Subject: Cell that stacks cartons and wraps the pallet, 120 a year

We supply end-of-line equipment to small food and parts factories. Most of them still stack cartons by hand and then push the pallet to a separate wrapper. We want one closed cell in which a cobot stacks cartons and the load is stretch-wrapped where it stands.

Cartons weigh up to 30 kg, arrive at up to 12 a minute, and measure 210 to 430 mm wide, 320 to 450 long and 150 to 400 high. They come from conveyors with roller tops at 780 mm. Pallets are 1000 x 1200 mm. A full load weighs 2000 kg and stands 2100 mm high with its pallet. Film is 500 mm wide on 76 mm cores, and should be stretched by at least 220% to save material. Some customers own grippers for the ISO 9409-1-50-4-M6 flange.

The floor bay is 2.7 m wide and 3.3 m deep, with open floor beside and behind it. Full loads leave at the back by powered pallet truck. Any slope must be no steeper than 1 in 15 and end within 1.7 m of the cell's rear wall. The cell arrives by forklift, lifted from the front on tines 180 x 45 mm, so keep it under 2 t.

Sites are dry, indoor and dusty with cardboard. They have 400 V three-phase, 3.5 kW for the cell, and air at 6 bar. People walk past, so safety distances must follow ISO 13855.

We plan 120 cells a year at a build cost of about €45,000 each. The builder is a machine shop with its own sheet-metal work. There is no budget for press tools or moulds, and frames are welded by hand, so expect openings to be a few millimetres out.

## Design

## What the loads ask for

- **Carton:** 30 × 9.81 = 294 N on the gripper, one every 5 s.
- **Pallet:** 19.6 kN on the deck. Its corners sweep a radius of √(500² + 600²) = 781 mm if it turns.
- **Height:** film must reach the top of a 2100 load on a raised deck, and the arm must place there.
- **Floor:** 2.7 × 3.3 m must hold conveyor, arm, wrapper and cabinet.

## Turning the load, not the film

| Choice | Taken | Rejected, and why |
|---|---|---|
| Wrapper | Turntable with a fixed mast | Film arm circling the load: arm and table axes are 1010 apart, so 1010 − 781 − 80 leaves 149 mm beside the pedestal. The film roll alone is 224 across |
| Far half of the pallet | Table makes a half turn | Reaching over: the far bottom carton (300 × 400 × 150) is about 1760 from the shoulder, and the arm reaches 1700 |
| Arm length | 900 + 800 | 1000 upper arm: at the lowest pick of that carton the elbow swings over 110 further out, where about 60 is free to the wall |
| Guarding | Closed walls, curtains, scanners | Exit curtain alone: it stands far too near the turning load |
| Slow drives | Worm gearmotors and roller chain | Servo drives: cost, for axes that need no fine positioning |

With the half turn, the farthest bottom carton is about 1460 from the shoulder.

The frame is 2330 × 2740, with walls 2260 high. The arm stands 830 behind the front, with its shoulder at 1810. The conveyor enters at the right, the mast stands at the left and the cabinet fills the 700 bay between.

## A low deck for a pallet truck

A low deck keeps the ramp short. The disc is 10 mm steel, 1650 across, with its top at 90. Twelve 1000 kg rollers at radius 690 support it near its rim, and a 135 kN slewing bearing holds the centre. The ramp rises 85 in 1500, or 1 in 17.6. The exit is 1400 wide and open at the top, because a truck can lift the full stack above the wall.

## Six joints from three sizes

Each joint has a frameless motor, a 160:1 strain wave reducer with a crossed roller output bearing, a brake and two encoders. Full stretch is the worst static case.

| Axis | Need | Rated / peak |
|---|---|---|
| Base | Acceleration only; the carton is 30 × 1.7² = 87 kg m² | 1096 / 1534 N m |
| Shoulder | 30 × 9.81 × 1.7 = 500, plus about 510 for the arm (estimate) | 1096 / 1534 N m |
| Elbow | 235 for the carton, about 350 with the forearm (estimate) | 550 / 841 N m |
| Roll | 294 × 0.163 = 48; its bearing also carries the forearm | 550 / 841 N m |
| Pitch | 29 with a carton 100 off centre | 140 / 229 N m |
| Flange | Turning the carton, about 1 kg m² | 140 / 229 N m |
| Table | 2000/12 × (1² + 1.2²) = 407 kg m²; 70°/s in about 1.2 s before friction | 420 / 800 N m |
| Film lift | Carriage with a full roll is about 100 kg (estimate), 980 N | 1450 / 2600 N |
| Pre-stretch | Film pull to the load is 30 to 85 N, but the force that stretches it governs and must be measured; 11 / 0.04 gives 275 N | 11 / 20 N m |
| Infeed | Rolling drag of a few cartons; 14 / 0.025 gives 560 N | 14 / 26 N m |

A separate 160 × 295 bearing takes the arm's moment past the base reducer. The pedestal is 160 × 160 × 10 tube. At 1534 N m its top tilts 1534 000 × 1513 / (210 000 × 22.6 × 10⁶) = 0.0005 rad, or 0.8 mm at full reach.

## Holding cardboard

Site air suggests ejectors, so no vacuum pump is needed. Twenty-one cups of 42 N give 882 N, three times the carton's weight. The cups cover 286 × 126, inside the smallest carton top. Each row of seven has its own chamber and ejector. If the middle row leaks, the others still give 588 N. If an outer row leaks, a centred carton hangs on the middle row alone, whose 294 N leave no margin. The outer cups must be regrouped so that two ejectors each draw on every second cup of both outer rows, while the middle row keeps its own, as a carton's seam can leak all along it. Any one ejector lost then leaves at least 13 × 42 = 546 N, 1.9 times the weight. That costs a milled distributor. An air cylinder squares each carton against the chain guard, so the pick point is known.

## Film from floor to top

The carriage travels 1660, which takes the film from 150 to 2310 above the floor. Gears of 77 and 22 teeth drive two equal rollers, so the film leaves 3.5 times as long. A sprung dancer sets the motor's speed. A roper gathers the tail, a clamp on the disc holds it, a hot wire cuts it and brushes wipe it down.

## Materials and processes at 120 a year

Without press tools, sheet parts are laser cut and folded. Only the joint housings justify patterns: 120 or 240 of each are needed a year, and milling their hollow tees from solid would waste most of the block. The brief has no budget for moulds, so the buyer must agree to the patterns.

| Pieces | Material | Process | What it asks of the shape |
|---|---|---|---|
| Frame tubes, pedestal | S235 | Sawn, welded | Square cuts; seats for arm and slewing bearing milled after welding |
| Panels, doors, cabinet | DC01, mostly 2 mm | Laser, brake | Folded edges for stiffness |
| Brackets, mast, carriage | S235 | Laser, brake | Open folds |
| Ramp plate | S355, 5 mm | Laser, welded to nine ribs | Flat blank |
| Joint housings | A356 | Sand cast, turned | One core, machined seats |
| Joint hubs, caps, seal rings | 6061-T6 | Turned | Round sections |
| Rotor shafts | 7075-T6 | Turned | Flats carry the torque |
| Stretch gears | C45 | Hobbed | Free run-out for the hob |
| Film mandrel | Acetal | Turned | Runs dry on its post |
| Windows | Polycarbonate, 4 mm | Routed | Round corners |

Wall panels are 4 mm lower than their openings, and shims take up the welding scatter.

**Bought:** motors, reducers, bearings, brakes, gearmotors, chains, cylinders, cups, conveyor rollers, switchgear and safety devices.

## Power and air through moving joints

The arm runs on 48 V, limited to 63 A. Three 4 mm² cores a pole carry 21 A each through 21 mm bores. The shoulder at rated torque and 120°/s draws 1096 × 2.09 / 0.8 / 48 = 60 A. Gripper air runs outside the arm in a conduit with a slack loop at the pedestal. A rotary union and slip ring serve the film clamp.

## Keeping people clear

With 0.8 s to stop and scanners 300 above the floor, ISO 13855 asks for 1600 × 0.8 + (1200 − 0.4 × 300) = 2360 mm. Two scanners outside the rear corners watch that floor. At the infeed, 0.2 s and a 14 mm curtain ask for 2000 × 0.2 = 400. The arm's wrist comes to about 410 from the beams over a 400 long carton, but to about 380 over a 450 long one. The turning pallet comes to about 1090 from them, where 0.8 s ask for 1600 × 0.8 = 1280. So the arm needs a safe speed limit at the infeed that lets it stop in 0.19 s, and the table must turn slower, until a full load stops, and its torque is cut, within 0.68 s. Both cost cycle time. Cartons also break the infeed curtain, so it needs muting sensors that let cartons pass but no person.

## Building and reaching it again

1. Weld the frame, mill the slewing seat and coat.
2. Fit the slewing bearing, rollers, drive and disc.
3. Bolt down pedestal, wiper, mast with carriage and conveyor.
4. Build the joints on the bench and stack them from the base outward; add gripper and hose.
5. Fit the cabinet, wire up, and hang panels and doors.
6. Bolt on ramp and scanners at the site.

For service, brake, seals and reducer come out by their screws once the encoder rings are drawn off. Two side doors give access to the cell.

## Check against the brief

| Target | Verdict |
|---|---|
| 30 kg | Met by cup force while every row holds; the arm must be weighed with its distributor, as the shoulder's 500 + 510 = 1010 of 1096 N m rests on an estimate |
| 12 cartons a minute | To be tested; joints share 63 A, so combined fast moves slow down. Missed while a load is wrapped: to leave no gaps at 70°/s, film 500 wide may climb 500 × 70 / 360 = 97 mm/s, so it takes at least 2 × 1660 / 97 = 34 s up and down, in which about seven cartons arrive, and more once the table turns slower, and while a truck changes the pallet. Can the line ahead hold them? |
| Carton range | Met by cups, pusher (277 of its 300 stroke) and infeed (572 wide, 686 above the rollers); the elbow's room at the lowest pick must be worked out with the conduit, as it falls to about 20, and less at the conduit, with a carton 430 wide and 320 long |
| Roller tops at 780 | Met; drawn at 780 |
| 1000 × 1200 pallet, 2000 kg | Bearing and rollers hold a resting pallet: 19.6 kN on 135 and 12 × 9.8. A truck's two fork ends can bring 2000 / 2 = 1000 kg each, all that one roller is rated for, so the exit needs more rollers; the disc's bending must be worked out for both cases, then tested |
| 2100 load | Met; film reaches 2310, load top is 2190, where the arm needs about 1270 of its 1700 |
| Film size; stretch at least 220% | Size met by a 75.5 mandrel and 518 long rollers; gearing gives 250%, if the motor's 275 N can stretch the film |
| Tool flange | Met; four M6 on a 50 circle, pilot 31.5 |
| 2.7 × 3.3 m | Met; 2442 × 2925 over scanners and front controls |
| Slope 1 in 15, within 1.7 m | Met; 1 in 17.6, 1.5 m |
| Forklift tines | Met; pockets 210 × 50. They are 1395 deep, and tines must reach past the centre of mass; weighing must find it, to set the shortest tines and the truck's rating |
| Under 2 t | To be weighed; estimates run from 1650 kg to about 1800 with the ramp |
| Dusty with cardboard | Joints are sealed; the cabinet's fan draws through open slots and needs a filter |
| 400 V, 3.5 kW; 6 bar | Voltage and pressure met. Arm supply and motors add up to 3 + 0.75 + 0.37 + 0.4 + 0.18 = 4.7 kW, so the controls must cap what runs together, unless the buyer allows peaks; average power to be tested |
| ISO 13855 | Missed by about 20 mm at the infeed over 450 long cartons, unless the arm stops in 0.19 s there, and by about 190 to the turning pallet, unless the table stops in 0.68 s; the scanners' distances are laid out, stopping times to be tested |
| €45,000 | Not costed, and a priced parts list is needed; folded sheet, shared joint sizes, chain drives and no press tools serve it |

**Trade-offs:** half turns cost time. Anyone who enters the scanned floor, which includes 1.55 m along each side wall, stops the cell. Do people walk past there? A lifted full stack stands up to 2310 high, so the route out needs that headroom.

The model that follows has none of these changes yet. The regrouped cups, the muting, the exit's rollers and the two shorter stops hold up its release, and the centre of mass its first lift.

design.py (build123d, millimetres) builds the pieces and their assembly, and ends with product, the parts list, where each made piece names the folder of its shop programs. Its other words: bodies: what moves as one, the first standing still; joins: how the copies of a body hold; joints: a tree, each at 0 in the pose drawn; stops: copies that meet at the end of a range; couples: gears, screws, belts and cables; springs: their two ends; cables: drawn only; order: each copy with the way it comes from, and how far; show: about six seconds of the product at work; carries: the load of its use; yearly: how many are made in a year; spec: the ratings, loads, sizes and flows of such a product; drives: what moves each axis; tools: tool points with their payload; tolerances: datums, sizes and fits that matter, by piece. Part 1 of 8:

FILE: design.py
"""A 30 kg cobot, an infeed conveyor and a turntable stretch wrapper in one steel enclosure."""

import math
from types import SimpleNamespace

from build123d import *


# ---------------------------------------------------------------- Fits and threads
SLIP = 0.04  # off a spigot or journal that slides into its seat
WIDE_SLIP = 0.12  # off a plate that slides deep into a housing
BOND = 0.1  # off a spigot that is bonded
TUBE_BOND = 0.4  # off a spigot that is bonded into drawn tube
TIGHT = 0.02  # of a close fit
PRESS = 0.03  # on a seat that a ring is pressed onto
LIGHT_PRESS = 0.01  # on the seat of a thin section bearing
DIAMOND = (0.8, 1.4)  # the diagonals of a diamond pin's relief, times its diameter: they leave two lands a quarter of it wide
EDGE_BREAK = 0.3  # on the cut edges of large pieces that a hand meets
WASHER = {8: (16, 8.4, 1.6)}  # ISO 7089
PITCH = {3: 0.5, 4: 0.7, 5: 0.8, 6: 1, 8: 1.25, 10: 1.5, 12: 1.75, 16: 2, 22: 1.5, 9.73: 0.907}  # 9.73 is G1/8
TAP_DRILL = {3: 2.5, 4: 3.3, 5: 4.2, 6: 5, 8: 6.8, 10: 8.5, 12: 10.2, 16: 14, 9.73: 8.8}
CLEAR = {3: 3.4, 4: 4.5, 5: 5.5, 6: 6.6, 8: 9, 10: 11, 12: 13.5, 16: 17.5}  # ISO 273 medium
WIDE_CLEAR = {6: 7}  # ISO 273 coarse, for screws that lie far apart
COUNTERBORE = {3: 6.5, 4: 7.5, 5: 9.5, 6: 11, 8: 14, 10: 17.5}
CAP_HEAD = {3: 5.5, 4: 7, 5: 8.5, 6: 10, 8: 13, 10: 16, 12: 18, 16: 24}  # ISO 4762
BUTTON_HEAD = {3: 5.7, 4: 7.6, 5: 9.5, 6: 10.5, 8: 14, 10: 17.5}  # ISO 7380
SUNK_HEAD = 2.24  # ISO 10642, times the thread
HEX_KEY = {3: 2.5, 4: 3, 5: 4, 6: 5, 8: 6, 10: 8, 12: 10, 16: 14}
G1_8 = 9.73
RIVET_NUT = {4: (6.1, 8.5), 5: (7.1, 10.5), 6: (9.1, 14), 8: (11.1, 15)}  # hole, and length as set
RIVET_NUT_SINK = 1.2
LOCK_NUT = {6: (10, 5.2, 7), 8: (13, 6.8, 9.2), 10: (16, 8.4, 11.4), 12: (18, 10.8, 14.4)}  # ISO 7040: across flats, thread, height
# Screws in the arm, the gripper, the turntable and the drives go in with thread-locking adhesive. Those in the arm's joints are class 12.9.

# ---------------------------------------------------------------- Frame and walls. The front face is y = 0.
WIDTH, DEPTH, HEIGHT = 2330, 2740, 2260
POST, POST_WALL, POST_CAP = 60, 3, 4
POST_SLOT, POST_SLOT_Z = (20, 48), 117
BASE_H, BEAM_WALL, FLOOR_T = 80, 4, 5
FLOOR_SEAM, FLOOR_LAP = 1420, 0.5  # the plates reach under the beams' corners
FORK_X, FORK_POCKET, FORK_Z = 370, (210, 50), 35
FORK_T, FORK_L, FORK_TAIL = 5, 940, (400, 67)  # the pockets run on under the turntable, past the centre of mass
CROSS_BEAM, CROSS_BEAM_WALL = (100, 60), 5
FLOOR_WAY_Y, FLOOR_WAY_X, FLOOR_WAY, FLOOR_WAY_FOOT = 310, (545, 1080), (64, 40), 20  # the covers over the cables on the floor
BEAM_ENTRY_Y, BEAM_ENTRY_Z = (295, 325, 1300, 2600), 24  # cables go into a side beam at the first two, and pass the door in it
TAPPING_PAD, PAD_T = 40, 15  # welded on where a wall is too thin for a thread
BAND_H, BAND_T, BAND_BACK = 160, 3, 4
PANEL_T, PANEL_DEPTH, PANEL_GAP, PANEL_BACK, PANEL_SCREW_IN = 2, 40, 2, 1, 70
PANEL_SHIM = 4  # over a panel, to take up the welded opening's scatter
BAY = 700  # the cabinet's bay
WINDOW, WINDOW_R, WINDOW_Z, FRONT_WINDOW_X = (360, 700), 100, (1580, 670), -845
PANE_T, PANE_LAP, PANE_FIXING = 4, 26, (386, 440)
INFEED, INFEED_X, INFEED_Z = (572, 866), 705, 1033
AIR_RECESS, AIR_RECESS_Z, AIR_RECESS_DEPTH = (368, 434), 457, 100
AIR_UNIT_X, AIR_UNIT_Z, AIR_BOWLS = -712, 528, 60
BUTTON_HOLE = 22.3  # IEC 60947-5-1
STOP_AT, SELECTORS_AT, ISOLATOR_AT = (-470, 1460), ((-523, 1322), (-442, 1322)), (-486, 1136)
GLAND_AT, BLANK_AT = (-440, 134), (-440, 208)
SIDE_X = WIDTH / 2 - 13  # the side walls stand back by their hinges
DOOR_POSTS = (410, 1260)  # latch post and hinge post
SIDE_HINGE_Z, SIDE_LOCK_Z = (400, 1780), 1130
EXIT_W, JAMB = 1400, 80
CURTAIN_X, CURTAIN_Y, CURTAIN_Z, CURTAIN_L = 1045, 2650, 770, 1200
SCANNER, SCANNER_SCREWS = (106, 50, 57), (80, 30)  # its width and height, and how far its head stands from its back
SCANNER_HEAD, SCANNER_Z, SCANNER_ENTRY_X = (WIDTH / 2 + 3, DEPTH + 95), 300, 1075  # one outside each rear corner, from where it sees along both walls
SCANNER_BRACKET_T, SCANNER_BRACKET_H, SCANNER_WING, SCANNER_LEG = 4, 60, (60, 50), 80
INFEED_CURTAIN, INFEED_CURTAIN_OFF, INFEED_CURTAIN_STUDS = (28, 900, 30), 33, 920  # behind the panel, on both sides of the infeed opening
INFEED_CURTAIN_SLOT = 8  # in one of its feet
REAR_STOP_X, REAR_STOP_Z, REAR_RESET_Z, SIDE_RESET_Z = -70, 1300, 1220, 1300
RAMP, RAMP_T, RAMP_RIB_T, RAMP_RIBS, RAMP_RIB_PITCH = (1000, 1500), 5, 5, 9, 122
RAMP_HEAD, RAMP_HEAD_T, RAMP_SCREW_X = 1160, 8, 545
LOCK_W, ARMATURE_Y = 130, 22

INNER_W, INNER_D, WALL_H = WIDTH - 2 * POST, DEPTH - 2 * POST, HEIGHT - BAND_H - BASE_H
WALL_Z, BEAM_X = BASE_H + WALL_H / 2, (WIDTH - POST) / 2
FRONT_PANEL_X, FRONT_PANEL_W = (INNER_W + BAY) / 4, (INNER_W - BAY) / 2 - 2 * PANEL_GAP
SHORT_PANEL_Y, SHORT_PANEL_W = (POST / 2 + DOOR_POSTS[0]) / 2, DOOR_POSTS[0] - 1.5 * POST - 2 * PANEL_GAP
GLAZED_PITCH = (DEPTH - 1.5 * POST - DOOR_POSTS[1]) / 2
GLAZED_Y = [DOOR_POSTS[1] + POST / 2 + GLAZED_PITCH * k for k in (0.5, 1.5)]
GLAZED_W = GLAZED_PITCH - 2 * PANEL_GAP
SIDE_DOOR_Y, SIDE_DOOR_W, SIDE_DOOR_H = sum(DOOR_POSTS) / 2, DOOR_POSTS[1] - DOOR_POSTS[0] - POST - 8, WALL_H - 12
JAMB_H, PAD_Z = HEIGHT - POST - BASE_H, FLOOR_T + PAD_T
LINTEL_L = (INNER_W - EXIT_W) / 2 - POST_CAP
REAR_PANEL_X, REAR_PANEL_W = (INNER_W + EXIT_W + 2 * POST) / 4, (INNER_W - EXIT_W - 2 * POST) / 2 - 2 * PANEL_GAP

# ---------------------------------------------------------------- Control cabinet
CABINET_Y, CABINET_BACK, CABINET_TOP, CABINET_T = 15, 350, 1836, 3
DOOR, DOOR_Z, DOOR_DEPTH, DOOR_GAP, DOOR_HINGE_Z = (636, 1278), 1149, 20, 3, (616, 1114, 1612)
HINGE, HINGE_T, HINGE_OUT, HINGE_SCREWS = (27, 54), 4, 7, (16.5, 16)
SERVICE, SERVICE_Z, SERVICE_SCREWS = (636, 410), 293, (468, 382)
SCREEN_RECESS, SCREEN_RECESS_Z, SCREEN_RECESS_DEPTH = (406, 432), 1534, 26
BEZEL, BEZEL_Z, BEZEL_T, GLASS, GLASS_Z = (360, 366), 1552, 16, (316, 248), 1572
SCREEN_BUTTON_Z, SCREEN_BUTTON_PITCH, SCREEN_SCREWS = 1406, 53.5, (340, 300)
LAMP_AT, DOME_AT, LATCH_AT, LATCH = (102, 1348), (256, 1569), (-195, 1143), (150, 76)
RATING_PLATE, RATING_PLATE_T, RATING_PLATE_Z = (138, 140), 1, 747
BACKPLATE, BACKPLATE_SCREWS, BACKPLATE_OFF = (600, 1220), (560, 1160), 14
STUD_L, STANDOFF_D, EARTH_STUDS = 12, 8.7, ((-300, 500), (270, 1200), (-570, 1136))  # on the cabinet's back, its door and the left panel
LATCH_STUDS = (60, 98)
RAIL_Z, RAIL_L, RAIL_ROOM, DUCT_Z, DUCT_PITCH = (1660, 1370, 1040, 690), 520, 450, (1520, 1220, 850), 40
TERMINAL_STEP = 16  # from a rail device's end to its raised front
FAN_Y, FAN_Z, FAN_SCREWS, VENT_Z, SIDE_ENTRY_Y = 170, 400, 105, 1720, 120
MAINS_ENTRY_Z, CONTROLS_ENTRY_Z, EARTH_ENTRY_Z, CURTAIN_ENTRY_Z = 1270, 1330, 1000, 470  # the last in the right side, the others in the left
ENTRY_X, ENTRY_Z = range(-245, 281, 35), 420
LOWER_UNIT, LOWER_UNIT_X, LOWER_UNIT_Y = (200, 220, 170), 125, 190
CABINET_BOLTS = (600, 180)

# ---------------------------------------------------------------- Arm
ARM_Y = 830  # base axis behind the front wall
ELBOW_Z = 2710
UPPER_ARM = 900  # so short that the elbow passes the right wall over a carton only 150 high
FOREARM = 800
UPPER_TUBE, UPPER_WALL = 110, 6
FORE_TUBE, FORE_WALL = 100, 5
TUBE_SPIGOT, TUBE_SCREW, TUBE_SCREWS = 30, 6, 4
SHOULDER_CONE, ELBOW_CONE, FORE_CONE = 68, 40, 23  # lengths up to the tube
ARM_BASE_D, ARM_BASE_FLANGE, ARM_BASE_CIRCLE = 250, 25, 226
ARM_BASE_PIN = SimpleNamespace(d=8, length=20, shank=12, shank_d=5)  # a diamond pin with a shoulder
BASE_BEARING, BASE_BEARING_H, BASE_BEARING_TRACK, BASE_BEARING_CIRCLES, BASE_BEARING_BOLTS = (160, 295), 35, 222, (184, 270), 12
BELL_H, BELL_FLANGE, BELL_SUNK, RELIEF = 56, (290, 18), 11, 1
SEAT_DEPTH, SEAT_CLAMPS = 2, 210  # the recesses that are milled after welding, for the arm and the slewing bearing, and the holes that hold the work meanwhile
JOINT_SCREWS = 8
NECK_BLEND = 2.5
BEARING_W, WEB, FRONT_WEB, THIN_W, ENCODER_H, BOARD_T = 7, 11, 15, 4, 6, 1.6  # THIN_W: of the inner seals and the cable tube's bearing
ZERO_MARK = (2, 1)  # a dimple on each side of a joint; they line up at zero
CAP_FLANGE, CAP_SPIGOT, CAP_CORD = 6, 8, 2
PLUG_PEGS, MOTOR_PLUG_PEGS = (13.72, 2.33), (19.42, 2.33)  # Mega-Fit 76829 with eight and twelve poles, from the plug's middle
MEGA_FIT = SimpleNamespace(pitch=5.7, mated=27, off=0.85)  # Molex Mega-Fit, 23 A a pin: the height of header and plug together, and how far its two rows lie off its place
MICRO_FIT = SimpleNamespace(pitch=3, mated=18, off=0.42)  # Molex Micro-Fit, 8.5 A a pin
LEAD_ANGLE = 150  # where the motor's and the brake's leads pass the end plate and the board
EFFICIENCY = 0.8  # of a strain wave reducer


def joint_size(**sizes):
    """One frame size. The axis is z, the output looks up, and the reducer's flange seats on z = 0."""
    s = SimpleNamespace(**sizes)
    s.rated = min(s.average, round(EFFICIENCY * s.ratio * s.motor_nm))  # what both the reducer and the motor give for good
    s.room = s.od - 2 * s.wall
    s.out_z = s.flange + s.ring + 1
    s.web_z = -s.gear_depth
    s.bearing_z = s.web_z - 1.5 - BEARING_W
    s.stator_z = s.web_z - FRONT_WEB - s.coil - 1.5
    s.plate_z = s.stator_z - s.stack - s.coil - 2.5
    s.brake_z = s.plate_z - WEB
    s.encoder_z = s.brake_z - s.brake_l - 2
    s.board_z = s.encoder_z - ENCODER_H - 2
    s.standoff = s.brake_z - s.board_z
    s.plate_circle = (s.motor + s.room) / 2
    s.channel_x = s.room / 2 - s.cable - 2
    s.bend = 3.2 * s.cable
    return s


# Everything inside the joints
LARGE_CORE = dict(journal=40, bearing=52, collar=42, nose=38, flats=36, encoder_seat=35, shaft_bore=28, tube=25, tube_wall=2, tube_bearing=32, cable=8, channel=20,
                  brake=100, brake_l=20, brake_bolt=4, brake_circle=88, encoder=56, board=140, board_circle=124, plate_bolt=5,
                  plug_r=56, plugs=((40, -28), (4, -50)), brake_plug=(45, 40), core="large")
SMALL_CORE = dict(journal=25, bearing=37, collar=28, nose=23, flats=21, encoder_seat=20, shaft_bore=15, tube=12, tube_wall=1.5, tube_bearing=18, cable=4.5, channel=13,
                  brake=62, brake_l=15, brake_bolt=3, brake_circle=53, encoder=38, board=88, board_circle=78, plate_bolt=4,
                  plug_r=35, plugs=((26, 17), (19, -24)), brake_plug=(4, 33), core="small")
WRIST_PLUG = (-42, -30)  # on a large board, behind its fuse
# pin: diameter, length and circle of the diamond pin that clocks a hub on its reducer
SIZE_50 = joint_size(frame=50, ratio=160, average=1096, peak=1534, gear_grams=8200, od=200, wall=8, length=186, dome=4, flange=18, ring=14, gear_d=158, gear_depth=42,
                     bolt=8, bolt_depth=19, bolts=16, bolt_circle=180, out_d=140, seal=160, seal_w=8, out_bolt=10, out_bolts=16, out_circle=100, pilot=60, hub_floor=14,
                     motor=150, stack=25, coil=7.5, gap=118, rotor_bore=98, motor_nm=9, motor_grams=2000, lead_r=64, brake_nm=9, brake_size="large", pin=(6, 12, 74), **LARGE_CORE)
SIZE_40 = joint_size(frame=40, ratio=160, average=586, peak=841, gear_grams=4200, od=160, wall=7, length=174, dome=2.5, flange=16, ring=12, gear_d=124, gear_depth=34,
                     bolt=6, bolt_depth=15, bolts=12, bolt_circle=143, out_d=110, seal=125, seal_w=8, out_bolt=8, out_bolts=12, out_circle=60, pilot=40, hub_floor=12,
                     motor=115, stack=25, coil=6.5, gap=87, rotor_bore=72, motor_nm=4.3, motor_grams=1200, lead_r=54, brake_nm=5, brake_size="medium", pin=(6, 12, 82), **LARGE_CORE)
SIZE_25 = joint_size(frame=25, ratio=160, average=140, peak=229, gear_grams=1100, od=104, wall=6, length=130, dome=6, flange=10, ring=9, gear_d=80, gear_depth=22,
                     bolt=4, bolt_depth=12, bolts=12, bolt_circle=93, out_d=70, seal=80, seal_w=6, out_bolt=5, out_bolts=8, out_circle=46, pilot=26, hub_floor=8,
                     motor=70, stack=18, coil=4.5, gap=52, rotor_bore=40, motor_nm=1.25, motor_grams=340, lead_r=33, brake_nm=1.4, brake_size="small", pin=(4, 8, 60), **SMALL_CORE)

# A housing's neck points along +x, z below the reducer's seat; its spigot starts at the shoulder.
SHOULDER_NECK = SimpleNamespace(size=SIZE_50, od=170, z=90, shoulder=104, spigot=154, length=24, bore=130, bolt=8, bolts=16)
ELBOW_NECK = SimpleNamespace(size=SIZE_40, od=128, z=74, shoulder=84, spigot=114, length=20, bore=92, bolt=6, bolts=16)
ROLL_NECK = SimpleNamespace(size=SIZE_40, od=110, z=58, shoulder=84, spigot=98, length=20, bore=78, bolt=6, bolts=16)
WRIST_NECK = SimpleNamespace(size=SIZE_25, od=100, z=56, shoulder=60, spigot=91, length=18, bore=70, bolt=5, bolts=8)


def hub_height(size, neck):
    return size.hub_floor + neck.length + 1


SHOULDER_Z = ELBOW_Z - UPPER_ARM
UPPER_Y = ARM_Y - SHOULDER_NECK.shoulder - hub_height(SIZE_50, SHOULDER_NECK) - SIZE_50.out_z - SHOULDER_NECK.z
FORE_Y = UPPER_Y - ELBOW_NECK.z - SIZE_40.out_z - hub_height(SIZE_40, ROLL_NECK) - ROLL_NECK.shoulder
TOOL_Y = FORE_Y + WRIST_NECK.z + SIZE_25.out_z + hub_height(SIZE_25, WRIST_NECK) + WRIST_NECK.shoulder
BASE_BEARING_Z = SIZE_50.flange + BELL_H  # in the base joint's frame
ARM_BASE_H = BASE_BEARING_Z + BASE_BEARING_H + ARM_BASE_FLANGE - SIZE_50.out_z
PEDESTAL_Z = SHOULDER_Z - SHOULDER_NECK.z - SIZE_50.out_z - ARM_BASE_H
UPPER_TUBE_L = UPPER_ARM - SHOULDER_NECK.shoulder - SHOULDER_CONE - ELBOW_NECK.shoulder - ELBOW_CONE
FORE_TUBE_X = ROLL_NECK.z + SIZE_40.out_z + FORE_CONE
FORE_TUBE_L = FOREARM - WRIST_NECK.shoulder - FORE_TUBE_X

# ---------------------------------------------------------------- Gripper and hose
TOOL_FLANGE_L, TOOL_FACE, TOOL_CIRCLE, TOOL_PILOT = 46, 63, 50, 31.5  # ISO 9409-1-50-4-M6
TOOL_PIN, TOOL_GROOVES, CAP_PAD = (6, 14), (7, 15), (2, 20)  # CAP_PAD: height of the pad on a wrist's cap, and its straight edge from the axis
STEM_D, STEM_L, STEM_FLANGE, STEM_CIRCLE = 38, 164, 8, 24
STEM_PIN, STEM_PIN_CIRCLE, TOOL_PIN_SHANK = (4, 16), 26, 4
PLATE_PIN = SimpleNamespace(d=4, length=10, shank=6, shank_d=3)  # a diamond pin with a shoulder
TOOL_PLATE, TOOL_PLATE_T, POST_D, POST_L, POST_PITCH = (110, 64), 10, 14, 18, (88, 43)
BAR_L, BAR_W, BAR_H, BAR_WALL, BAR_FLOOR, BAR_RIB = 288, 130, 36, 4, 7, 9
BAR_CAP, BAR_CAP_T, BAR_GROOVE = (136, 46), 18, (8, 1, 4)  # the groove's width, depth and height over the middle
VACUUM_SWITCH_X = 68
GASKET_T, GASKET_GAP = 1.5, 1.2  # free, and squeezed by a fifth
CUP_D, CUP_H, CUP_PITCH, CUP_COUNT = 40, 30, (41, 43), (7, 3)
EJECTOR_D, EJECTOR_L, EJECTOR_LUG, EJECTOR_RINGS, EJECTOR_CORD = 15, 90, 13.5, (-3.5, -14.5), 2
EJECTOR_LEAD_IN, EJECTOR_LEAD_ANGLE = 1.6, 20  # for the O-rings, ISO 3601-2
HOSE_D, HOSE_OFF, STRAP_W = 20, 34, 22
HOSE_LOOP_R = 85  # of the slack that hangs beside the pedestal, which base and shoulder draw on
FORE_STRAPS, UPPER_STRAP_Z, STEM_CLIP_Z, STEM_CLIP_TURN = (186, 646), 2512, 48, 55
TOOL_Z = ELBOW_Z - WRIST_NECK.z - SIZE_25.out_z - TOOL_FLANGE_L
CAP_X = BAR_L / 2 + GASKET_GAP
BAR_Z = TOOL_Z - STEM_L - TOOL_PLATE_T - POST_L - BAR_H / 2

# ---------------------------------------------------------------- Drives: ISO 606 chains and worm gearmotors
CHAIN_08B = SimpleNamespace(name="08B-1", pitch=12.7, roller=8.51, inner=7.75, width=17, plate=11.8, tooth=7.2)
CHAIN_10B = SimpleNamespace(name="10B-1", pitch=15.875, roller=10.16, inner=9.65, width=19.6, plate=14.7, tooth=9)
SHAFT, KEY, KEY_DEPTH, KEYWAY_H, KEY_L = 20, 6, 3.5, 2.8, 28  # DIN 6885
KEYS = {SHAFT: (KEY, KEYWAY_H), 25: (8, 3.3)}  # by shaft: the key's width, and its keyway's depth in the hub
FLANGE_BEARING, FLANGE_BOLTS, FLANGE_T, FLANGE_H = (113, 60), 90, 12, 33  # UCFL204
COLLAR = 10  # length of a locking collar, with its set screw in the middle
SMALL_WORM = dict(frame=40, half=50, width=74, bolt=6, bolts=74, shaft=SHAFT)
TABLE_MOTOR = SimpleNamespace(frame=63, hand=1, foot=0, lid=(0, 0, 1), half=72, width=104, bolt=8, bolts=104, shaft=25, stub=56, motor=156, length=290, rating="0.75 kW with brake, 30 to 1, 110 N m", grams=17000)
LIFT_MOTOR = SimpleNamespace(hand=-1, foot=0, lid=(0, -1, 0), stub=0, motor=138, length=260, rating="0.37 kW with brake, 40 to 1, 45 N m", grams=10000, **SMALL_WORM)
STRETCH_MOTOR = SimpleNamespace(hand=1, foot=30, lid=(0, 1, 0), stub=0, motor=130, length=220, rating="0.4 kW, 5 to 1, 11 N m", grams=8500, **SMALL_WORM)
INFEED_MOTOR = SimpleNamespace(hand=1, foot=0, lid=(0, 0, 1), stub=80, motor=120, length=225, rating="0.18 kW, 15 to 1, 14 N m", grams=6500, **SMALL_WORM)


def pitch_radius(chain, teeth):
    return chain.pitch / 2 / math.sin(math.pi / teeth)


def centre_distance(chain, teeth, links):
    """Between two sprockets, for a chain of so many links."""
    lean = 0
    for _ in range(6):
        distance = (links - teeth[0] * (0.5 + lean / math.pi) - teeth[1] * (0.5 - lean / math.pi)) * chain.pitch / 2 / math.cos(lean)
        lean = math.asin((pitch_radius(chain, teeth[0]) - pitch_radius(chain, teeth[1])) / distance)
    return distance


# ---------------------------------------------------------------- Pedestal and turntable
PEDESTAL, PEDESTAL_WALL, PEDESTAL_FOOT, PEDESTAL_FOOT_T, PEDESTAL_BOLTS = 160, 10, 330, 20, 270
PEDESTAL_TOP, PEDESTAL_TOP_T, PEDESTAL_BORE, PEDESTAL_PAD_T, GUSSET = 270, 25, 70, 25, (78, 220, 10)
PEDESTAL_ENTRY_Z, CONNECTOR_HOLE, CONNECTOR_SCREWS, PEDESTAL_PIN, PEDESTAL_PINS = 420, 25, 34, (10, 40), (140, 270)
VALVE_Z, VALVE_BLOCK, VALVE_PITCH, VALVES, INNER_STOP_Z = 1100, (124, 140), 16, 7, 1100
EXHAUST_BODY, EXHAUST_AXIS = (124, 62, 70), 35  # on the pedestal's front, level with the valve block
PEDESTAL_FOOT_Z = FLOOR_T + PEDESTAL_PAD_T
PEDESTAL_TOP_Z = PEDESTAL_Z + SEAT_DEPTH - PEDESTAL_TOP_T
PEDESTAL_L = PEDESTAL_TOP_Z - PEDESTAL_FOOT_Z - PEDESTAL_FOOT_T
TABLE_Y, DISC_D, DISC_T, DECK_Z = 1840, 1650, 10, 90
SLEW, SLEW_H, SLEW_TRACK, SLEW_CIRCLES, SLEW_PAD_BORE, SLEW_PAD_T = (115, 240), 28, 178, (139, 217), 186, 12
HUB_FLANGE, HUB_SEAT, HUB_CIRCLE, HUB_PILOT, HUB_FLANGE_T = 230, 170, 200, 60, 15
SUPPORT_R, SUPPORT_D, SUPPORT_SCREWS = 690, 68, 86
SUPPORT_ANGLES = (15, 45, 75, 105, 135, 165, 195, 210, 255, 285, 330, 345)  # two stand aside for the fork pockets
SKIRT_R, SKIRT_T, SKIRT_H, SKIRT_ARC = 830, 3, 83, 105
SKIRT_NOTCHES, SKIRT_NOTCH_H = ((-36, -14), (17.5, 36)), 68  # degrees from the front skirt's middle, over the fork pockets and the clamp's air lines
TABLE_TEETH, TABLE_LINKS, TABLE_DRIVE_ANGLE = (60, 15), 168, -30
BRACKET, BRACKET_T, BRACKET_FOOT = (150, 140, 86), 6, 55
JACK_Y, JACK_GAP = 92, 10
PALLET, PALLET_H, PALLET_RAIL, DISC_EYES = (1000, 1200), 144, (40, 4, 200), 700
HOME_ANGLE, HOME_GAP, HOME_SWITCH_H, FLAG_R, FLAG, FLAG_T = 215, 3, 127, 845, (30, 45), 3
UNION_D, UNION_BODY, UNION_SCREWS, HUB_GROOVE, HUB_GROOVE_TURN = 40, (56, 28), 72, (30, 12, 9), -45  # the groove's width, depth and corner radius
UNION_FLATS, UNION_PORT_PITCH, UNION_LEAD_DROP, UNION_FITTING = (24, 15), 14, 4, (9, 16)  # stator and rotor each have a flat with two ports, and the slip ring's lead below them
CLAMP_Y, CLAMP_BODY, CLAMP_SHAFT, CLAMP_FLAT, CLAMP_AIR_AT = -716, (90, 56), 12, 5, (-60, -650)  # the film clamp, from the table's middle
LINE_CLIP, LINE_CLIP_T, LINE_CLIP_SCREWS, LINE_CLIP_PITCH, LINE_CLIPS = (20, 5.7, 10), 1, 32, 125, 3  # width, height and length; they hold the clamp's lines up under the disc
JAW_L, JAW_T, JAW_HUB, JAW_BITE, CLAMP_PAD = 104, 12, 30, 0.3, (18, 76, 20)
GUIDED, GUIDED_STROKE, GUIDED_FACE = (92, 42, 355), 300, 12  # the body of a guided air cylinder, and how far its plate stands ahead of it
END_SWITCH, END_SWITCH_X, CLAMP_SWITCH = (6, 25, 5), 36, (30, 12)  # magnetic switches, which find a piston or a vane
WIPER_Y, WIPER_STAND, WIPER_T, WIPER_BAR_H, WIPER_FINGER = 871, (120, 200), 6, 44, 24
BRUSH_X, BRUSH_Z, BRUSH_BACK, BRISTLES, BRUSH_LEAN = (-85, 15, 115), 390, (24, 340, 10), (12, 300, 70), 20  # the bristles start just above the pallet
CUTTER_X, CUTTER_Z, CUTTER_REACH = 200, (96, 330), 42
SLEW_Z = FLOOR_T + SLEW_PAD_T - SEAT_DEPTH
HUB_Z, DISC_Z = SLEW_Z + SLEW_H, DECK_Z - DISC_T
TABLE_CHAIN_Z = DISC_Z - HUB_FLANGE_T - CHAIN_10B.tooth / 2
TABLE_CENTRES = centre_distance(CHAIN_10B, TABLE_TEETH, TABLE_LINKS)

# ---------------------------------------------------------------- Mast and film carriage
MAST_X, MAST_Y, MAST, MAST_T, MAST_TOP = -610, 600, (240, 160), 4, 2290  # MAST_Y is its open front
MAST_FOOT, MAST_FOOT_T, MAST_PAD_T, MAST_BOLTS, MAST_CAP_T = (256, 290), 12, 15, (190, 235), 5
MAST_CAP_W, CHAIN_TAKE_UP, HAND_HOLE = 70, 14, (60, 130)
TRACK, TRACK_T, TRACK_ROLLER, TRACK_ROLLER_Z = (50, 30), 4, 41, (130, 540)
LIFT_Y, LIFT_Z, LIFT_TEETH, LIFT_LINKS, LIFT_CHAIN_X, LIFT_TRAVEL = -98, 200, (15, 15), 330, 40, 1660
TROLLEY_W, TROLLEY_T, TROLLEY_DEPTH, BUFFER_H, ANCHOR_Z, ANCHOR_T = 168, 6, 64, 30, 370, 12
LINK_TABS, LINK_T, LINK_OFF = 30, 1.6, 8.9  # of the chain links that are screwed to the anchor
LIMIT_SWITCH_Z = (376, 2030)
CARRIAGE_W, CARRIAGE_T, CARRIAGE_R, CARRIAGE_REACH, CARRIAGE_Z, CARRIAGE_GAP, TOP_DECK_X = 440, 10, 16, 400, 125, 540, -18
FILM_AT, FILM_D, FILM_CORE, FILM_L, FILM_POST, MANDREL_L = (-135, 145), 224, 76, 500, 25, 200
MODULE, GEAR_TEETH, GEAR_W, GEAR_HUB, BACKLASH = 2, (77, 22), 18, (36, 14), 0.15
STRETCH_AT, STRETCH_D, STRETCH_TUBE, STRETCH_L, ROLLER_HUB_L = (65, 210), 80, (70, 3), 524, 20
HOOD, HOOD_T, HOOD_FOOT = (200, 78), 4, 36
IDLERS_AT, DANCER_AT, DANCER_ARM, DANCER_TAIL, DANCER_W, DANCER_T, DANCER_SWING = ((40, 60), (193, 374)), (-70, 375), 90, 55, 28, 8, 25
DANCER_BUSH, DANCER_CAM, DANCER_CAM_OFF, DANCER_CAM_GAP = 13, (60, 20), 12, 1.5
SPRING_L, SPRING_D, SPRING_WIRE, SPRING_Z, POST_PIN, POST_GROOVE = 105, 24, 3.5, 23, (12, 34), (9, 4)  # the groove's diameter and width
ROPER_AT, ROPER_STROKE, ROPER_BRACKET_H = (25, 425), 500, 130
ROPER_RAIL, ROPER_RAIL_TURN = (8, 15), 225  # its width, and its face from the axis
LOOP_ROW, LOOP_OFF, CLAMP_SCREWS = ((-15, 10), (-4, 8), (6, 8), (16, 6)), 20, 58  # place and diameter of the carriage's motor cable, two air lines and signal cable
SENSOR_BOX_AT, SENSOR_BOX_H = (110, 52), 24
LOOP_RISE_Y = 385  # where they go up beside the mast
MAST_Z = FLOOR_T + MAST_PAD_T + MAST_FOOT_T
LIFT_CENTRES = centre_distance(CHAIN_08B, LIFT_TEETH, LIFT_LINKS)
TROLLEY_Z = (MAST_Z + BUFFER_H, MAST_TOP - BUFFER_H - LIFT_TRAVEL)
CARRIAGE_Y = CARRIAGE_T + 6  # from the mast's front
LOWER_DECK_Z = CARRIAGE_Z + CARRIAGE_T
TOP_DECK_Z = LOWER_DECK_Z + CARRIAGE_GAP + CARRIAGE_T
GEAR_Z = TOP_DECK_Z + FLANGE_H + 2
STRETCH_ROLLERS = (STRETCH_AT, (STRETCH_AT[0] + MODULE * sum(GEAR_TEETH) / 2, STRETCH_AT[1]))

# ---------------------------------------------------------------- Infeed conveyor
ROLLER_D, ROLLER_TOP, ROLLERS, FIRST_ROLLER_Y, ROLLER_TEETH, ROLLER_LINKS = 50, 780, 11, 78, (14, 14), 26
RAIL_X, RAIL_Y, RAIL_HEIGHT, RAIL_FLANGE, RAIL_T = (422, 956), (40, 930), (696, 796), 32, 3
ROLLER_FACE, SPROCKET_ROWS, SPINDLE = 480, (498, 520), 12  # from the left rail
DRIVEN_ROLLER, INFEED_LINKS, INFEED_MOUNT_X = 4, 40, 869
STAND_Y, STAND_LEGS_X, STAND_TUBE, STAND_FOOT = (530, 820), (560, 900), 50, (480, 60, 8)
END_STOP_Y, END_STOP_Z, GUARD_X, ROLLER_NECK = 880, (765, 850), 907, 36
TIE_ROD_AT, TIE_ROD_D, TIE_ROD_END, MOTOR_GUARD_X = (155, 711), 30, (16, 55), (722, 832)  # 4 under the roller, too close for a finger
PUSHER_Y, PUSHER_PLATE, PUSHER_T, PUSHER_SCREWS = 690, (-90, 115, 80), 6, 130
CASE_Y, CASE_Z, CASE_SPACER, CASE_SPACERS_Y = (37, 500), (530, 722), 50, (70, 320, 620, 780)
COMB_Z, COMB_GAP, COMB_LAP, HUB_ROOM = (697, 761), 3, 12, 3  # its gap round what turns, its lap on the case, and more room where the motor moves to tension its chains
REFLECTOR = (50, 50, 6)
ROLLER_Z = ROLLER_TOP - ROLLER_D / 2
ROLLER_PITCH = centre_distance(CHAIN_08B, ROLLER_TEETH, ROLLER_LINKS)
ROLLER_Y = [FIRST_ROLLER_Y + k * ROLLER_PITCH for k in range(ROLLERS)]
INFEED_CENTRES = centre_distance(CHAIN_08B, ROLLER_TEETH, INFEED_LINKS)
INFEED_LEAN = math.degrees(math.asin(ROLLER_PITCH / 2 / INFEED_CENTRES))
INFEED_MOTOR_AT = (ROLLER_Y[DRIVEN_ROLLER] + ROLLER_PITCH / 2, ROLLER_Z - INFEED_CENTRES * math.cos(math.radians(INFEED_LEAN)))
MOTOR_PLATE_T = STAND_LEGS_X[1] - STAND_TUBE / 2 - INFEED_MOUNT_X
RAIL_SPAN, STAND_X = RAIL_X[1] - RAIL_X[0], sum(STAND_LEGS_X) / 2

# ---------------------------------------------------------------- Earthing studs. One is on the floor plate; from three more a jumper leads to what is bolted down.
FRAME_EARTH, JUMPER_L = (39, 420), 75
FOOT_EARTHS = {"pedestal": (60, ARM_Y - 130, PEDESTAL_FOOT_Z + PEDESTAL_FOOT_T), "mast": (MAST_X + 40, MAST_Y + 35, MAST_Z), "stand": (STAND_X, STAND_Y[0], PAD_Z + STAND_FOOT[2])}
JUMPERS = [(x, y, z, y + JUMPER_L * (1 if foot == "mast" else -1)) for foot, (x, y, z) in FOOT_EARTHS.items()]  # a foot's stud, and the y of the floor's stud beside it


# ---------------------------------------------------------------- Features that many pieces share
UP = (Align.CENTER, Align.CENTER, Align.MIN)
DOWN = (Align.CENTER, Align.CENTER, Align.MAX)
X, Y, Z = Vector(1, 0, 0), Vector(0, 1, 0), Vector(0, 0, 1)
FLIP = Rot(180, 0, 0)


def at(x, y, z, way=Z, across=None):
    """A place whose z axis points along way, and whose x axis along across."""
    return Plane((x, y, z), x_dir=across or (Y if abs(way.X) > 0.9 else X), z_dir=way).location


def circle_of(d, z, count=JOINT_SCREWS, start=22.5, way=Z):
    """Places on a bolt circle."""
    return [Rot(0, 0, start + 360 * k / count) * at(d / 2, 0, z, way) for k in range(count)]


def spokes(d, z, count):
    """Places round a cylinder that look outward."""
    return circle_of(d, z, count, 180 / count, X)


def grid(dx, dy, z=0, way=Z):
    """The four corners of a rectangle."""
    return [at(i * dx / 2, j * dy / 2, z, way) for i in (-1, 1) for j in (-1, 1)]


def turned(*corners, mode=Mode.ADD):
    """Revolves a half section about z. Corners are (diameter, z) or (diameter, z, chamfer)."""
    points, outline = [Vector(c[0] / 2, c[1]) for c in corners], []
    for k, (corner, point) in enumerate(zip(corners, points)):
        beside = (points[k - 1], points[(k + 1) % len(points)])
        outline += [point + (other - point).normalized() * corner[2] for other in beside] if len(corner) > 2 else [point]
    with BuildSketch(Plane.XZ) as section:
        with BuildLine():
            Polyline(*outline, close=True)
        make_face()
    revolve(section.sketch, Axis.Z, mode=mode)


def ring(outside, inside, z0, z1, mode=Mode.ADD):
    turned((inside, z0), (outside, z0), (outside, z1), (inside, z1), mode=mode)


def block(x0, x1, y0, y1, z0, z1, mode=Mode.ADD):
    with Locations(((x0 + x1) / 2, (y0 + y1) / 2, (z0 + z1) / 2)):
        Box(abs(x1 - x0), abs(y1 - y0), abs(z1 - z0), mode=mode)


def rod(spots, d, length):
    with Locations(*spots):
        Cylinder(d / 2, length, align=UP)


def slab(spot, width, height, radius, depth, mode=Mode.ADD):
    """A rectangle with round corners, extruded along the z of its place."""
    with BuildSketch(Plane(spot)) as outline:
        RectangleRounded(width, height, radius)
    extrude(outline.sketch, depth, mode=mode)


def drill(spots, d, depth):
    with Locations(*spots):
        Cylinder(d / 2, depth, align=DOWN, mode=Mode.SUBTRACT)


def tap(spots, d, depth):
    """Blind threads, with the tap drill's run-out."""
    drill(spots, d, depth)
    drill(spots, TAP_DRILL[d], depth + 2 * PITCH[d])


def counterbore(spots, d, depth, sunk):
    drill(spots, CLEAR[d], depth)
    drill(spots, COUNTERBORE[d], sunk)


def countersink(spots, d, depth):
    drill(spots, CLEAR[d], depth)
    with Locations(*spots):
        Cone(d / 2, SUNK_HEAD * d / 2, (SUNK_HEAD - 1) * d / 2, align=DOWN, mode=Mode.SUBTRACT)


def nut_holes(spots, d, t):
    """Countersunk holes for blind rivet nuts."""
    hole = RIVET_NUT[d][0]
    drill(spots, hole, t)
    with Locations(*spots):
        Cone(hole / 2, hole / 2 + RIVET_NUT_SINK, RIVET_NUT_SINK, align=DOWN, mode=Mode.SUBTRACT)


def flatted_bore(d, flats, z0, z1):
    """A bore with two flats, which carries torque."""
    with BuildSketch(Plane.XY.offset(z0)) as outline:
        Circle(d / 2)
        Rectangle(flats, d, mode=Mode.INTERSECT)
    extrude(outline.sketch, z1 - z0, mode=Mode.SUBTRACT)


def folded(plane, path, t, length, both=False, radius=None):
    """Sheet of thickness t on the left of a path in the plane, extruded. Its inside radius is t unless another is given."""
    points, radius = [Vector(p) for p in path], radius or t
    left = [Z.cross((b - a).normalized()) for a, b in zip(points, points[1:])]
    other = [p + (m + n) * (t / (1 + m.dot(n))) for p, m, n in zip(points, left[:1] + left, left + left[-1:])]
    with BuildSketch(plane) as section:
        with BuildLine():
            Polyline(*points, *reversed(other), close=True)
        make_face()
        for p, q, m, n in zip(points[1:], other[1:], left, left[1:]):
            outer, inner = (p, q) if m.cross(n).Z > 0 else (q, p)
            fillet(section.vertices().sort_by_distance(outer)[0], radius + t)
            fillet(section.vertices().sort_by_distance(inner)[0], radius)
    extrude(section.sketch, length / 2 if both else length, dir=plane.z_dir, both=both)


def break_edges(sheet, t, size, across_bends=False):
    """Along the outline and openings of a sheet of thickness t, but not round its holes. A size of 0 leaves the piece as it is cut."""
    cuts = [face for face in sheet.faces() if 2 * face.area < t * sum(edge.length for edge in face.edges())]
    rims = [edge for face in sheet.faces() if face not in cuts for edge in face.edges() if not edge.is_closed]
    bend_ends = [face for face in cuts if not across_bends and face.geom_type == GeomType.PLANE and face.edges().filter_by(GeomType.CIRCLE)]
    if size:
        chamfer([edge for face in cuts if face not in bend_ends for edge in face.edges() if edge in rims], size)


def tray(width, height, depth, t, z=0):
    """An upright panel whose face lies on y = 0, with four flanges folded toward +y."""
    for plane, across, along in ((Plane.XY.offset(z), width, height), (Plane((0, 0, z), Z, -X), height, width)):
        folded(plane, [(-across / 2, depth), (-across / 2, 0), (across / 2, 0), (across / 2, depth)], t, along - 4 * t, both=True)


def channel_on_edge(width, height, t, length):
    """A folded channel that stands on its two edges and runs from the origin along +y."""
    folded(Plane.XZ.offset(-length), [(width / 2, 0), (width / 2, height), (-width / 2, height), (-width / 2, 0)], t, length)


def hat(plane, width, height, foot, t, length):
    """A folded bridge with two feet, which stands on the plane's x axis."""
    half = width / 2
    folded(plane, [(-half - foot, 0), (t - half, 0), (t - half, height - t), (half - t, height - t), (half - t, 0), (half + foot, 0)], t, length, both=True)


def box_tube(width, height, wall, length, start=Pos()):
    """EN 10219 hollow section along the z of its start."""
    slab(start, width, height, 2 * wall, length)
    slab(start, width - 2 * wall, height - 2 * wall, wall, length, Mode.SUBTRACT)


def slot(spot, length, width, depth):
    """A slot with round ends along the x of its place, cut down from there."""
    with BuildSketch(Plane(spot)) as outline:
        SlotOverall(length, width)
    extrude(outline.sketch, -depth, mode=Mode.SUBTRACT)


def face_at(x, z, y=0):
    """A place on an upright face that looks toward -y."""
    return at(x, y, z, -Y)


def opening(spot, width, height, radius, depth):
    slab(spot, width, height, radius, -depth, Mode.SUBTRACT)


def threads(spots, d, depth, male=False):
    """The threads of a bought piece, each from its place down."""
    return [{"male": male, "d": d, "pitch": PITCH[d], "from": tuple(s.position), "to": tuple((s * Pos(0, 0, -depth)).position)} for s in spots]


# ---------------------------------------------------------------- Standard parts
def hex_socket(key, z, depth):
    with BuildSketch(Plane.XY.offset(z)) as outline:
        RegularPolygon(key / 2, 6, major_radius=False)
    extrude(outline.sketch, -depth, mode=Mode.SUBTRACT)


def make_cap_screw(d, length):
    with BuildPart() as screw:
        turned((0, -length), (d, -length, 0.1 * d), (d, 0), (CAP_HEAD[d], 0), (CAP_HEAD[d], d, 0.1 * d), (0, d))
        hex_socket(HEX_KEY[d], d, 0.55 * d)
    return screw.part


def make_button_screw(d, length):
    head = BUTTON_HEAD[d]
    with BuildPart() as screw:
        turned((0, -length), (d, -length, 0.1 * d), (d, 0), (head, 0), (head, 0.1 * d), (0.8 * head, 0.35 * d), (0.45 * head, 0.55 * d), (0, 0.55 * d))
        hex_socket(0.6 * d, 0.55 * d, 0.35 * d)
    return screw.part


def make_sunk_screw(d, length):
    with BuildPart() as screw:
        turned((0, -length), (d, -length, 0.1 * d), (d, (1 - SUNK_HEAD) * d / 2), (SUNK_HEAD * d, 0), (0, 0))
        hex_socket(0.6 * d, 0, 0.4 * d)
    return screw.part


def make_rivet_nut(d):
    """The collar that folds out behind the wall is left off"""
    hole, length = RIVET_NUT[d]
    with BuildPart() as nut:
        turned((d, -length), (hole, -length, 0.4), (hole, -RIVET_NUT_SINK), (hole + 2 * RIVET_NUT_SINK, 0), (d + 1, 0), (d + 1, d + 0.5 - length), (d, d + 0.5 - length))
    return nut.part


def make_lock_nut(d):
    across, thread, height = LOCK_NUT[d]
    with BuildPart() as nut:
        with BuildSketch():
            RegularPolygon(across / 2, 6, major_radius=False)
            Circle(d / 2, mode=Mode.SUBTRACT)
        extrude(amount=thread)
        turned((d, thread), (0.94 * across, thread), (0.8 * across, height), (d, height))
    return nut.part


def make_set_screw(d, length):
    with BuildPart() as screw:
        turned((0, -length), (d, -length, 0.15 * d), (d, 0, 0.1 * d), (0, 0))
        hex_socket(d / 2, 0, 0.35 * length)
    return screw.part


def make_dowel(d, length):
    with BuildPart() as dowel:
        turned((0, 0), (d, 0, 0.1 * d), (d, length, 0.1 * d), (0, length))
    return dowel.part


def make_diamond_pin(d, length, shank, shank_d=None):
    """Its shank is pressed in, up to a shoulder or a hole's floor, and its head goes into a blind hole. The head is relieved along x, toward the pilot or dowel that centres the piece, so that it only clocks it"""
    head, seat, (across, along) = d - SLIP, (shank_d or d) + TIGHT, (d * share / 2 for share in DIAMOND)
    with BuildPart() as pin:
        turned((0, 0), (seat, 0, 0.1 * d), (seat, shank), (head, shank), (head, length, 0.1 * d), (0, length))
        with BuildSketch(Plane.XY.offset(shank)):
            Circle(d)
            Polygon((across, 0), (0, along), (-across, 0), (0, -along), align=None, mode=Mode.SUBTRACT)
        extrude(amount=length - shank, mode=Mode.SUBTRACT)
    return pin.part


def make_washer(d):
    outside, bore, t = WASHER[d]
    with BuildPart() as washer:
        ring(outside, bore, 0, t)
    return washer.part


# ---------------------------------------------------------------- Welded frame
def panel_screws(middle, width):
    return [middle + side * (width / 2 - PANEL_SCREW_IN) for side in (-1, 1)]


FRONT_SCREWS_X = panel_screws(-FRONT_PANEL_X, FRONT_PANEL_W) + panel_screws(FRONT_PANEL_X, FRONT_PANEL_W)
SIDE_SCREWS_Y = panel_screws(SHORT_PANEL_Y, SHORT_PANEL_W) + [y for middle in GLAZED_Y for y in panel_screws(middle, GLAZED_W)]
REAR_SCREWS_X = panel_screws(-REAR_PANEL_X, REAR_PANEL_W) + panel_screws(REAR_PANEL_X, REAR_PANEL_W)
HEADER_W, HEADER_H = BAY, HEIGHT - BAND_H - CABINET_TOP


def make_corner_post():
    with BuildPart() as post:
        box_tube(POST, POST, POST_WALL, HEIGHT)
        slot(at(0, -POST / 2, POST_SLOT_Z, -Y, Z), POST_SLOT[1], POST_SLOT[0], POST_WALL)
    return post.part


def make_post_cap():
    with BuildPart() as cap:
        slab(Pos(), POST, POST, 2 * POST_WALL, POST_CAP)
    return cap.part


def beam(length, height, screws, way=Z):
    """A tube along x, drilled for the rivet nuts that take the panels' screws."""
    box_tube(POST, height, BEAM_WALL, length, at(-length / 2, 0, 0, X))
    nut_holes([at(x, 0, way.Z * height / 2, way) for x in screws], 6, BEAM_WALL)


def make_front_beam(edge=EDGE_BREAK):
    with BuildPart() as tube:
        beam(INNER_W, BASE_H, FRONT_SCREWS_X)
        for side in (-1, 1):
            opening(face_at(side * FORK_X, FORK_Z - BASE_H / 2, -POST / 2), *FORK_POCKET, 7, POST)
        if edge:
            chamfer(tube.faces().sort_by(Axis.Y)[0].inner_wires().edges(), edge)
    return tube.part


def beam_entries(side):
    """In a side beam's own frame, on the wall that looks into the cell."""
    return [at(y - DEPTH / 2, side * POST / 2, BEAM_ENTRY_Z - BASE_H / 2, side * Y) for y in BEAM_ENTRY_Y]


def make_side_beam(side):
    with BuildPart() as tube:
        beam(INNER_D, BASE_H, [y - DEPTH / 2 for y in SIDE_SCREWS_Y])
        drill(beam_entries(side), BUTTON_HOLE, BEAM_WALL)
    return tube.part


def ramp_screws(y, z):
    return [at(side * RAMP_SCREW_X, y, z, Y) for side in (-1, 1)]


def make_rear_beam():
    with BuildPart() as tube:
        beam(INNER_W, BASE_H, REAR_SCREWS_X)
        nut_holes(ramp_screws(POST / 2, 0), 8, BEAM_WALL)
    return tube.part


FORK_W = FORK_POCKET[0] + 2 * FORK_T

CROSS_BEAM_L = INNER_W / 2 - FORK_X - FORK_W / 2


def make_cross_beam():
    """Hangs a side wall on a fork channel, in line with the pedestal's pad"""
    with BuildPart() as tube:
        box_tube(*CROSS_BEAM, CROSS_BEAM_WALL, CROSS_BEAM_L, at(-CROSS_BEAM_L / 2, 0, 0, X))
    return tube.part


def make_rear_lintel():
    """One over each rear panel. The exit between them is open at the top, for a full load that a pallet truck has lifted"""
    with BuildPart() as tube:
        box_tube(POST, POST, BEAM_WALL, LINTEL_L, at(-LINTEL_L / 2, 0, 0, X))
    return tube.part


def make_rear_header():
    """Carries the top band on round to the exit"""
    with BuildPart() as tube:
        beam(REAR_PANEL_W + 2 * PANEL_GAP, BAND_H - POST, panel_screws(0, REAR_PANEL_W), -Z)
    return tube.part


def band(length, screws):
    """A channel along x with its web on y = 0, drilled underneath for rivet nuts."""
    flange = POST - BAND_BACK
    folded(Plane.YZ, [(flange, BAND_H), (0, BAND_H), (0, 0), (flange, 0)], BAND_T, length, both=True)
    nut_holes([at(x, POST / 2 - BAND_BACK, 0, -Z) for x in screws], 6, BAND_T)


def make_front_band(edge=EDGE_BREAK):
    with BuildPart() as channel:
        band(INNER_W, FRONT_SCREWS_X + panel_screws(0, HEADER_W))
        break_edges(channel, BAND_T, edge)
    return channel.part


def make_side_band(side, edge=EDGE_BREAK):
    with BuildPart() as channel:
        band(INNER_D, [side * (y - DEPTH / 2) for y in SIDE_SCREWS_Y])
        break_edges(channel, BAND_T, edge)
    return channel.part


def hinge_spots(x, z, side, y=0):
    """The two screws of one leaf of a hinge whose pin stands at x."""
    return [face_at(x + side * HINGE_SCREWS[0], z + k * HINGE_SCREWS[1], y) for k in (-1, 1)]


def post_hinge_spots(side):
    return [spot for z in SIDE_HINGE_Z for spot in hinge_spots(-side * (POST / 2 + 2), z - BASE_H, side, -PANEL_DEPTH / 2)]


def make_hinge_post(side):
    with BuildPart() as post:
        box_tube(POST, PANEL_DEPTH, POST_WALL, WALL_H)
        nut_holes(post_hinge_spots(side), 4, POST_WALL)
    return post.part


def lock_spots(y):
    return [at(0, y, SIDE_LOCK_Z - BASE_H + k * 35, Y) for k in (-1, 1)]


def make_latch_post():
    with BuildPart() as post:
        box_tube(POST, PANEL_DEPTH, POST_WALL, WALL_H)
        nut_holes(lock_spots(PANEL_DEPTH / 2), 5, POST_WALL)
    return post.part


def make_exit_jamb():
    with BuildPart() as jamb:
        box_tube(POST, JAMB, BEAM_WALL, JAMB_H)
    return jamb.part


def make_tapping_pad():
    with BuildPart() as pad:
        slab(Pos(), TAPPING_PAD, TAPPING_PAD, 5, PAD_T)
        drill([at(0, 0, PAD_T)], 8, PAD_T)
    return pad.part


# The exit ramp rises 1 in 18, for a pallet truck. It is bolted on once the cell stands
RAMP_SLOPE = math.asin((DECK_Z - RAMP_T) / RAMP[1])
RAMP_PLACE = Pos(0, DEPTH + 1, DECK_Z) * Rot(-math.degrees(RAMP_SLOPE), 0, 0)


def make_ramp(edge=EDGE_BREAK):
    with BuildPart() as ramp:
        block(-RAMP[0] / 2, RAMP[0] / 2, 0, RAMP[1], -RAMP_T, 0)
        break_edges(ramp, RAMP_T, edge)
    return ramp.part


def make_ramp_rib():
    """Stands on the floor, from the ramp's head to where it is as low as it is thick."""
    tip, slope, start = (RAMP_PLACE * Pos(0, RAMP[1], -RAMP_T)).position, math.tan(RAMP_SLOPE), DEPTH + RAMP_HEAD_T
    end = tip.Y - RAMP_RIB_T / slope
    with BuildPart() as rib:
        with BuildSketch(Plane.YZ):
            Polygon((start, 0), (end, 0), *((y, tip.Z + (tip.Y - y) * slope) for y in (end, start)), align=None)
        extrude(amount=RAMP_RIB_T / 2, both=True)
    return rib.part


def make_ramp_head(edge=EDGE_BREAK):
    with BuildPart() as head:
        slab(at(0, 0, BASE_H / 2, Y), RAMP_HEAD, BASE_H, 5, RAMP_HEAD_T)
        drill(ramp_screws(RAMP_HEAD_T, BASE_H / 2), CLEAR[8], RAMP_HEAD_T)
        break_edges(head, RAMP_HEAD_T, edge)
    return head.part


def make_bridge_plate(edge=EDGE_BREAK):
    """Fills the deck from the ramp to the turntable's skirt"""
    with BuildPart() as plate:
        block(-RAMP[0] / 2, RAMP[0] / 2, 0, DEPTH - TABLE_Y, 0, DECK_Z - BASE_H)
        ring(2 * (SKIRT_R + SKIRT_T), 0, 0, DECK_Z - BASE_H, Mode.SUBTRACT)
        break_edges(plate, DECK_Z - BASE_H, edge)
    return plate.part


TABLE_DRIVE = Pos(0, TABLE_Y, 0) * Rot(0, 0, TABLE_DRIVE_ANGLE) * Pos(TABLE_CENTRES, 0, 0)
SUPPORT_PLACES = [Pos(0, TABLE_Y, FLOOR_T) * Rot(0, 0, turn) * Pos(SUPPORT_R, 0, 0) for turn in SUPPORT_ANGLES]
SENSOR_NOSE = 14  # from an inductive sensor's middle to its face
# The arm stacks the half of the pallet that is nearer to it, so a second switch stops the table half a turn from home.
HOME_SWITCHES = [Pos(0, TABLE_Y, FLOOR_T) * Rot(0, 0, HOME_ANGLE + turn) * Pos(FLAG_R + HOME_GAP + SENSOR_NOSE, 0, 0) * Rot(0, 0, 180) for turn in (0, 180)]
COVER_L = FLOOR_WAY_X[1] - FLOOR_WAY_X[0]
COVER_PLACES = [Pos(side * sum(FLOOR_WAY_X) / 2, FLOOR_WAY_Y, FLOOR_T) for side in (-1, 1)]


def bracket_spots(z):
    return grid(BRACKET[0] - 60, BRACKET[1] + BRACKET_FOOT + 8, z)


def stand_foot_spots(y, z):
    return [at(STAND_X + side * (STAND_FOOT[0] / 2 - 18), y, z) for side in (-1, 1)]


def switch_spots(z):
    return [at(x, 0, z) for x in (-19, 19)]


def union_spots(z):
    return [at(side * UNION_SCREWS / 2, 0, z) for side in (-1, 1)]
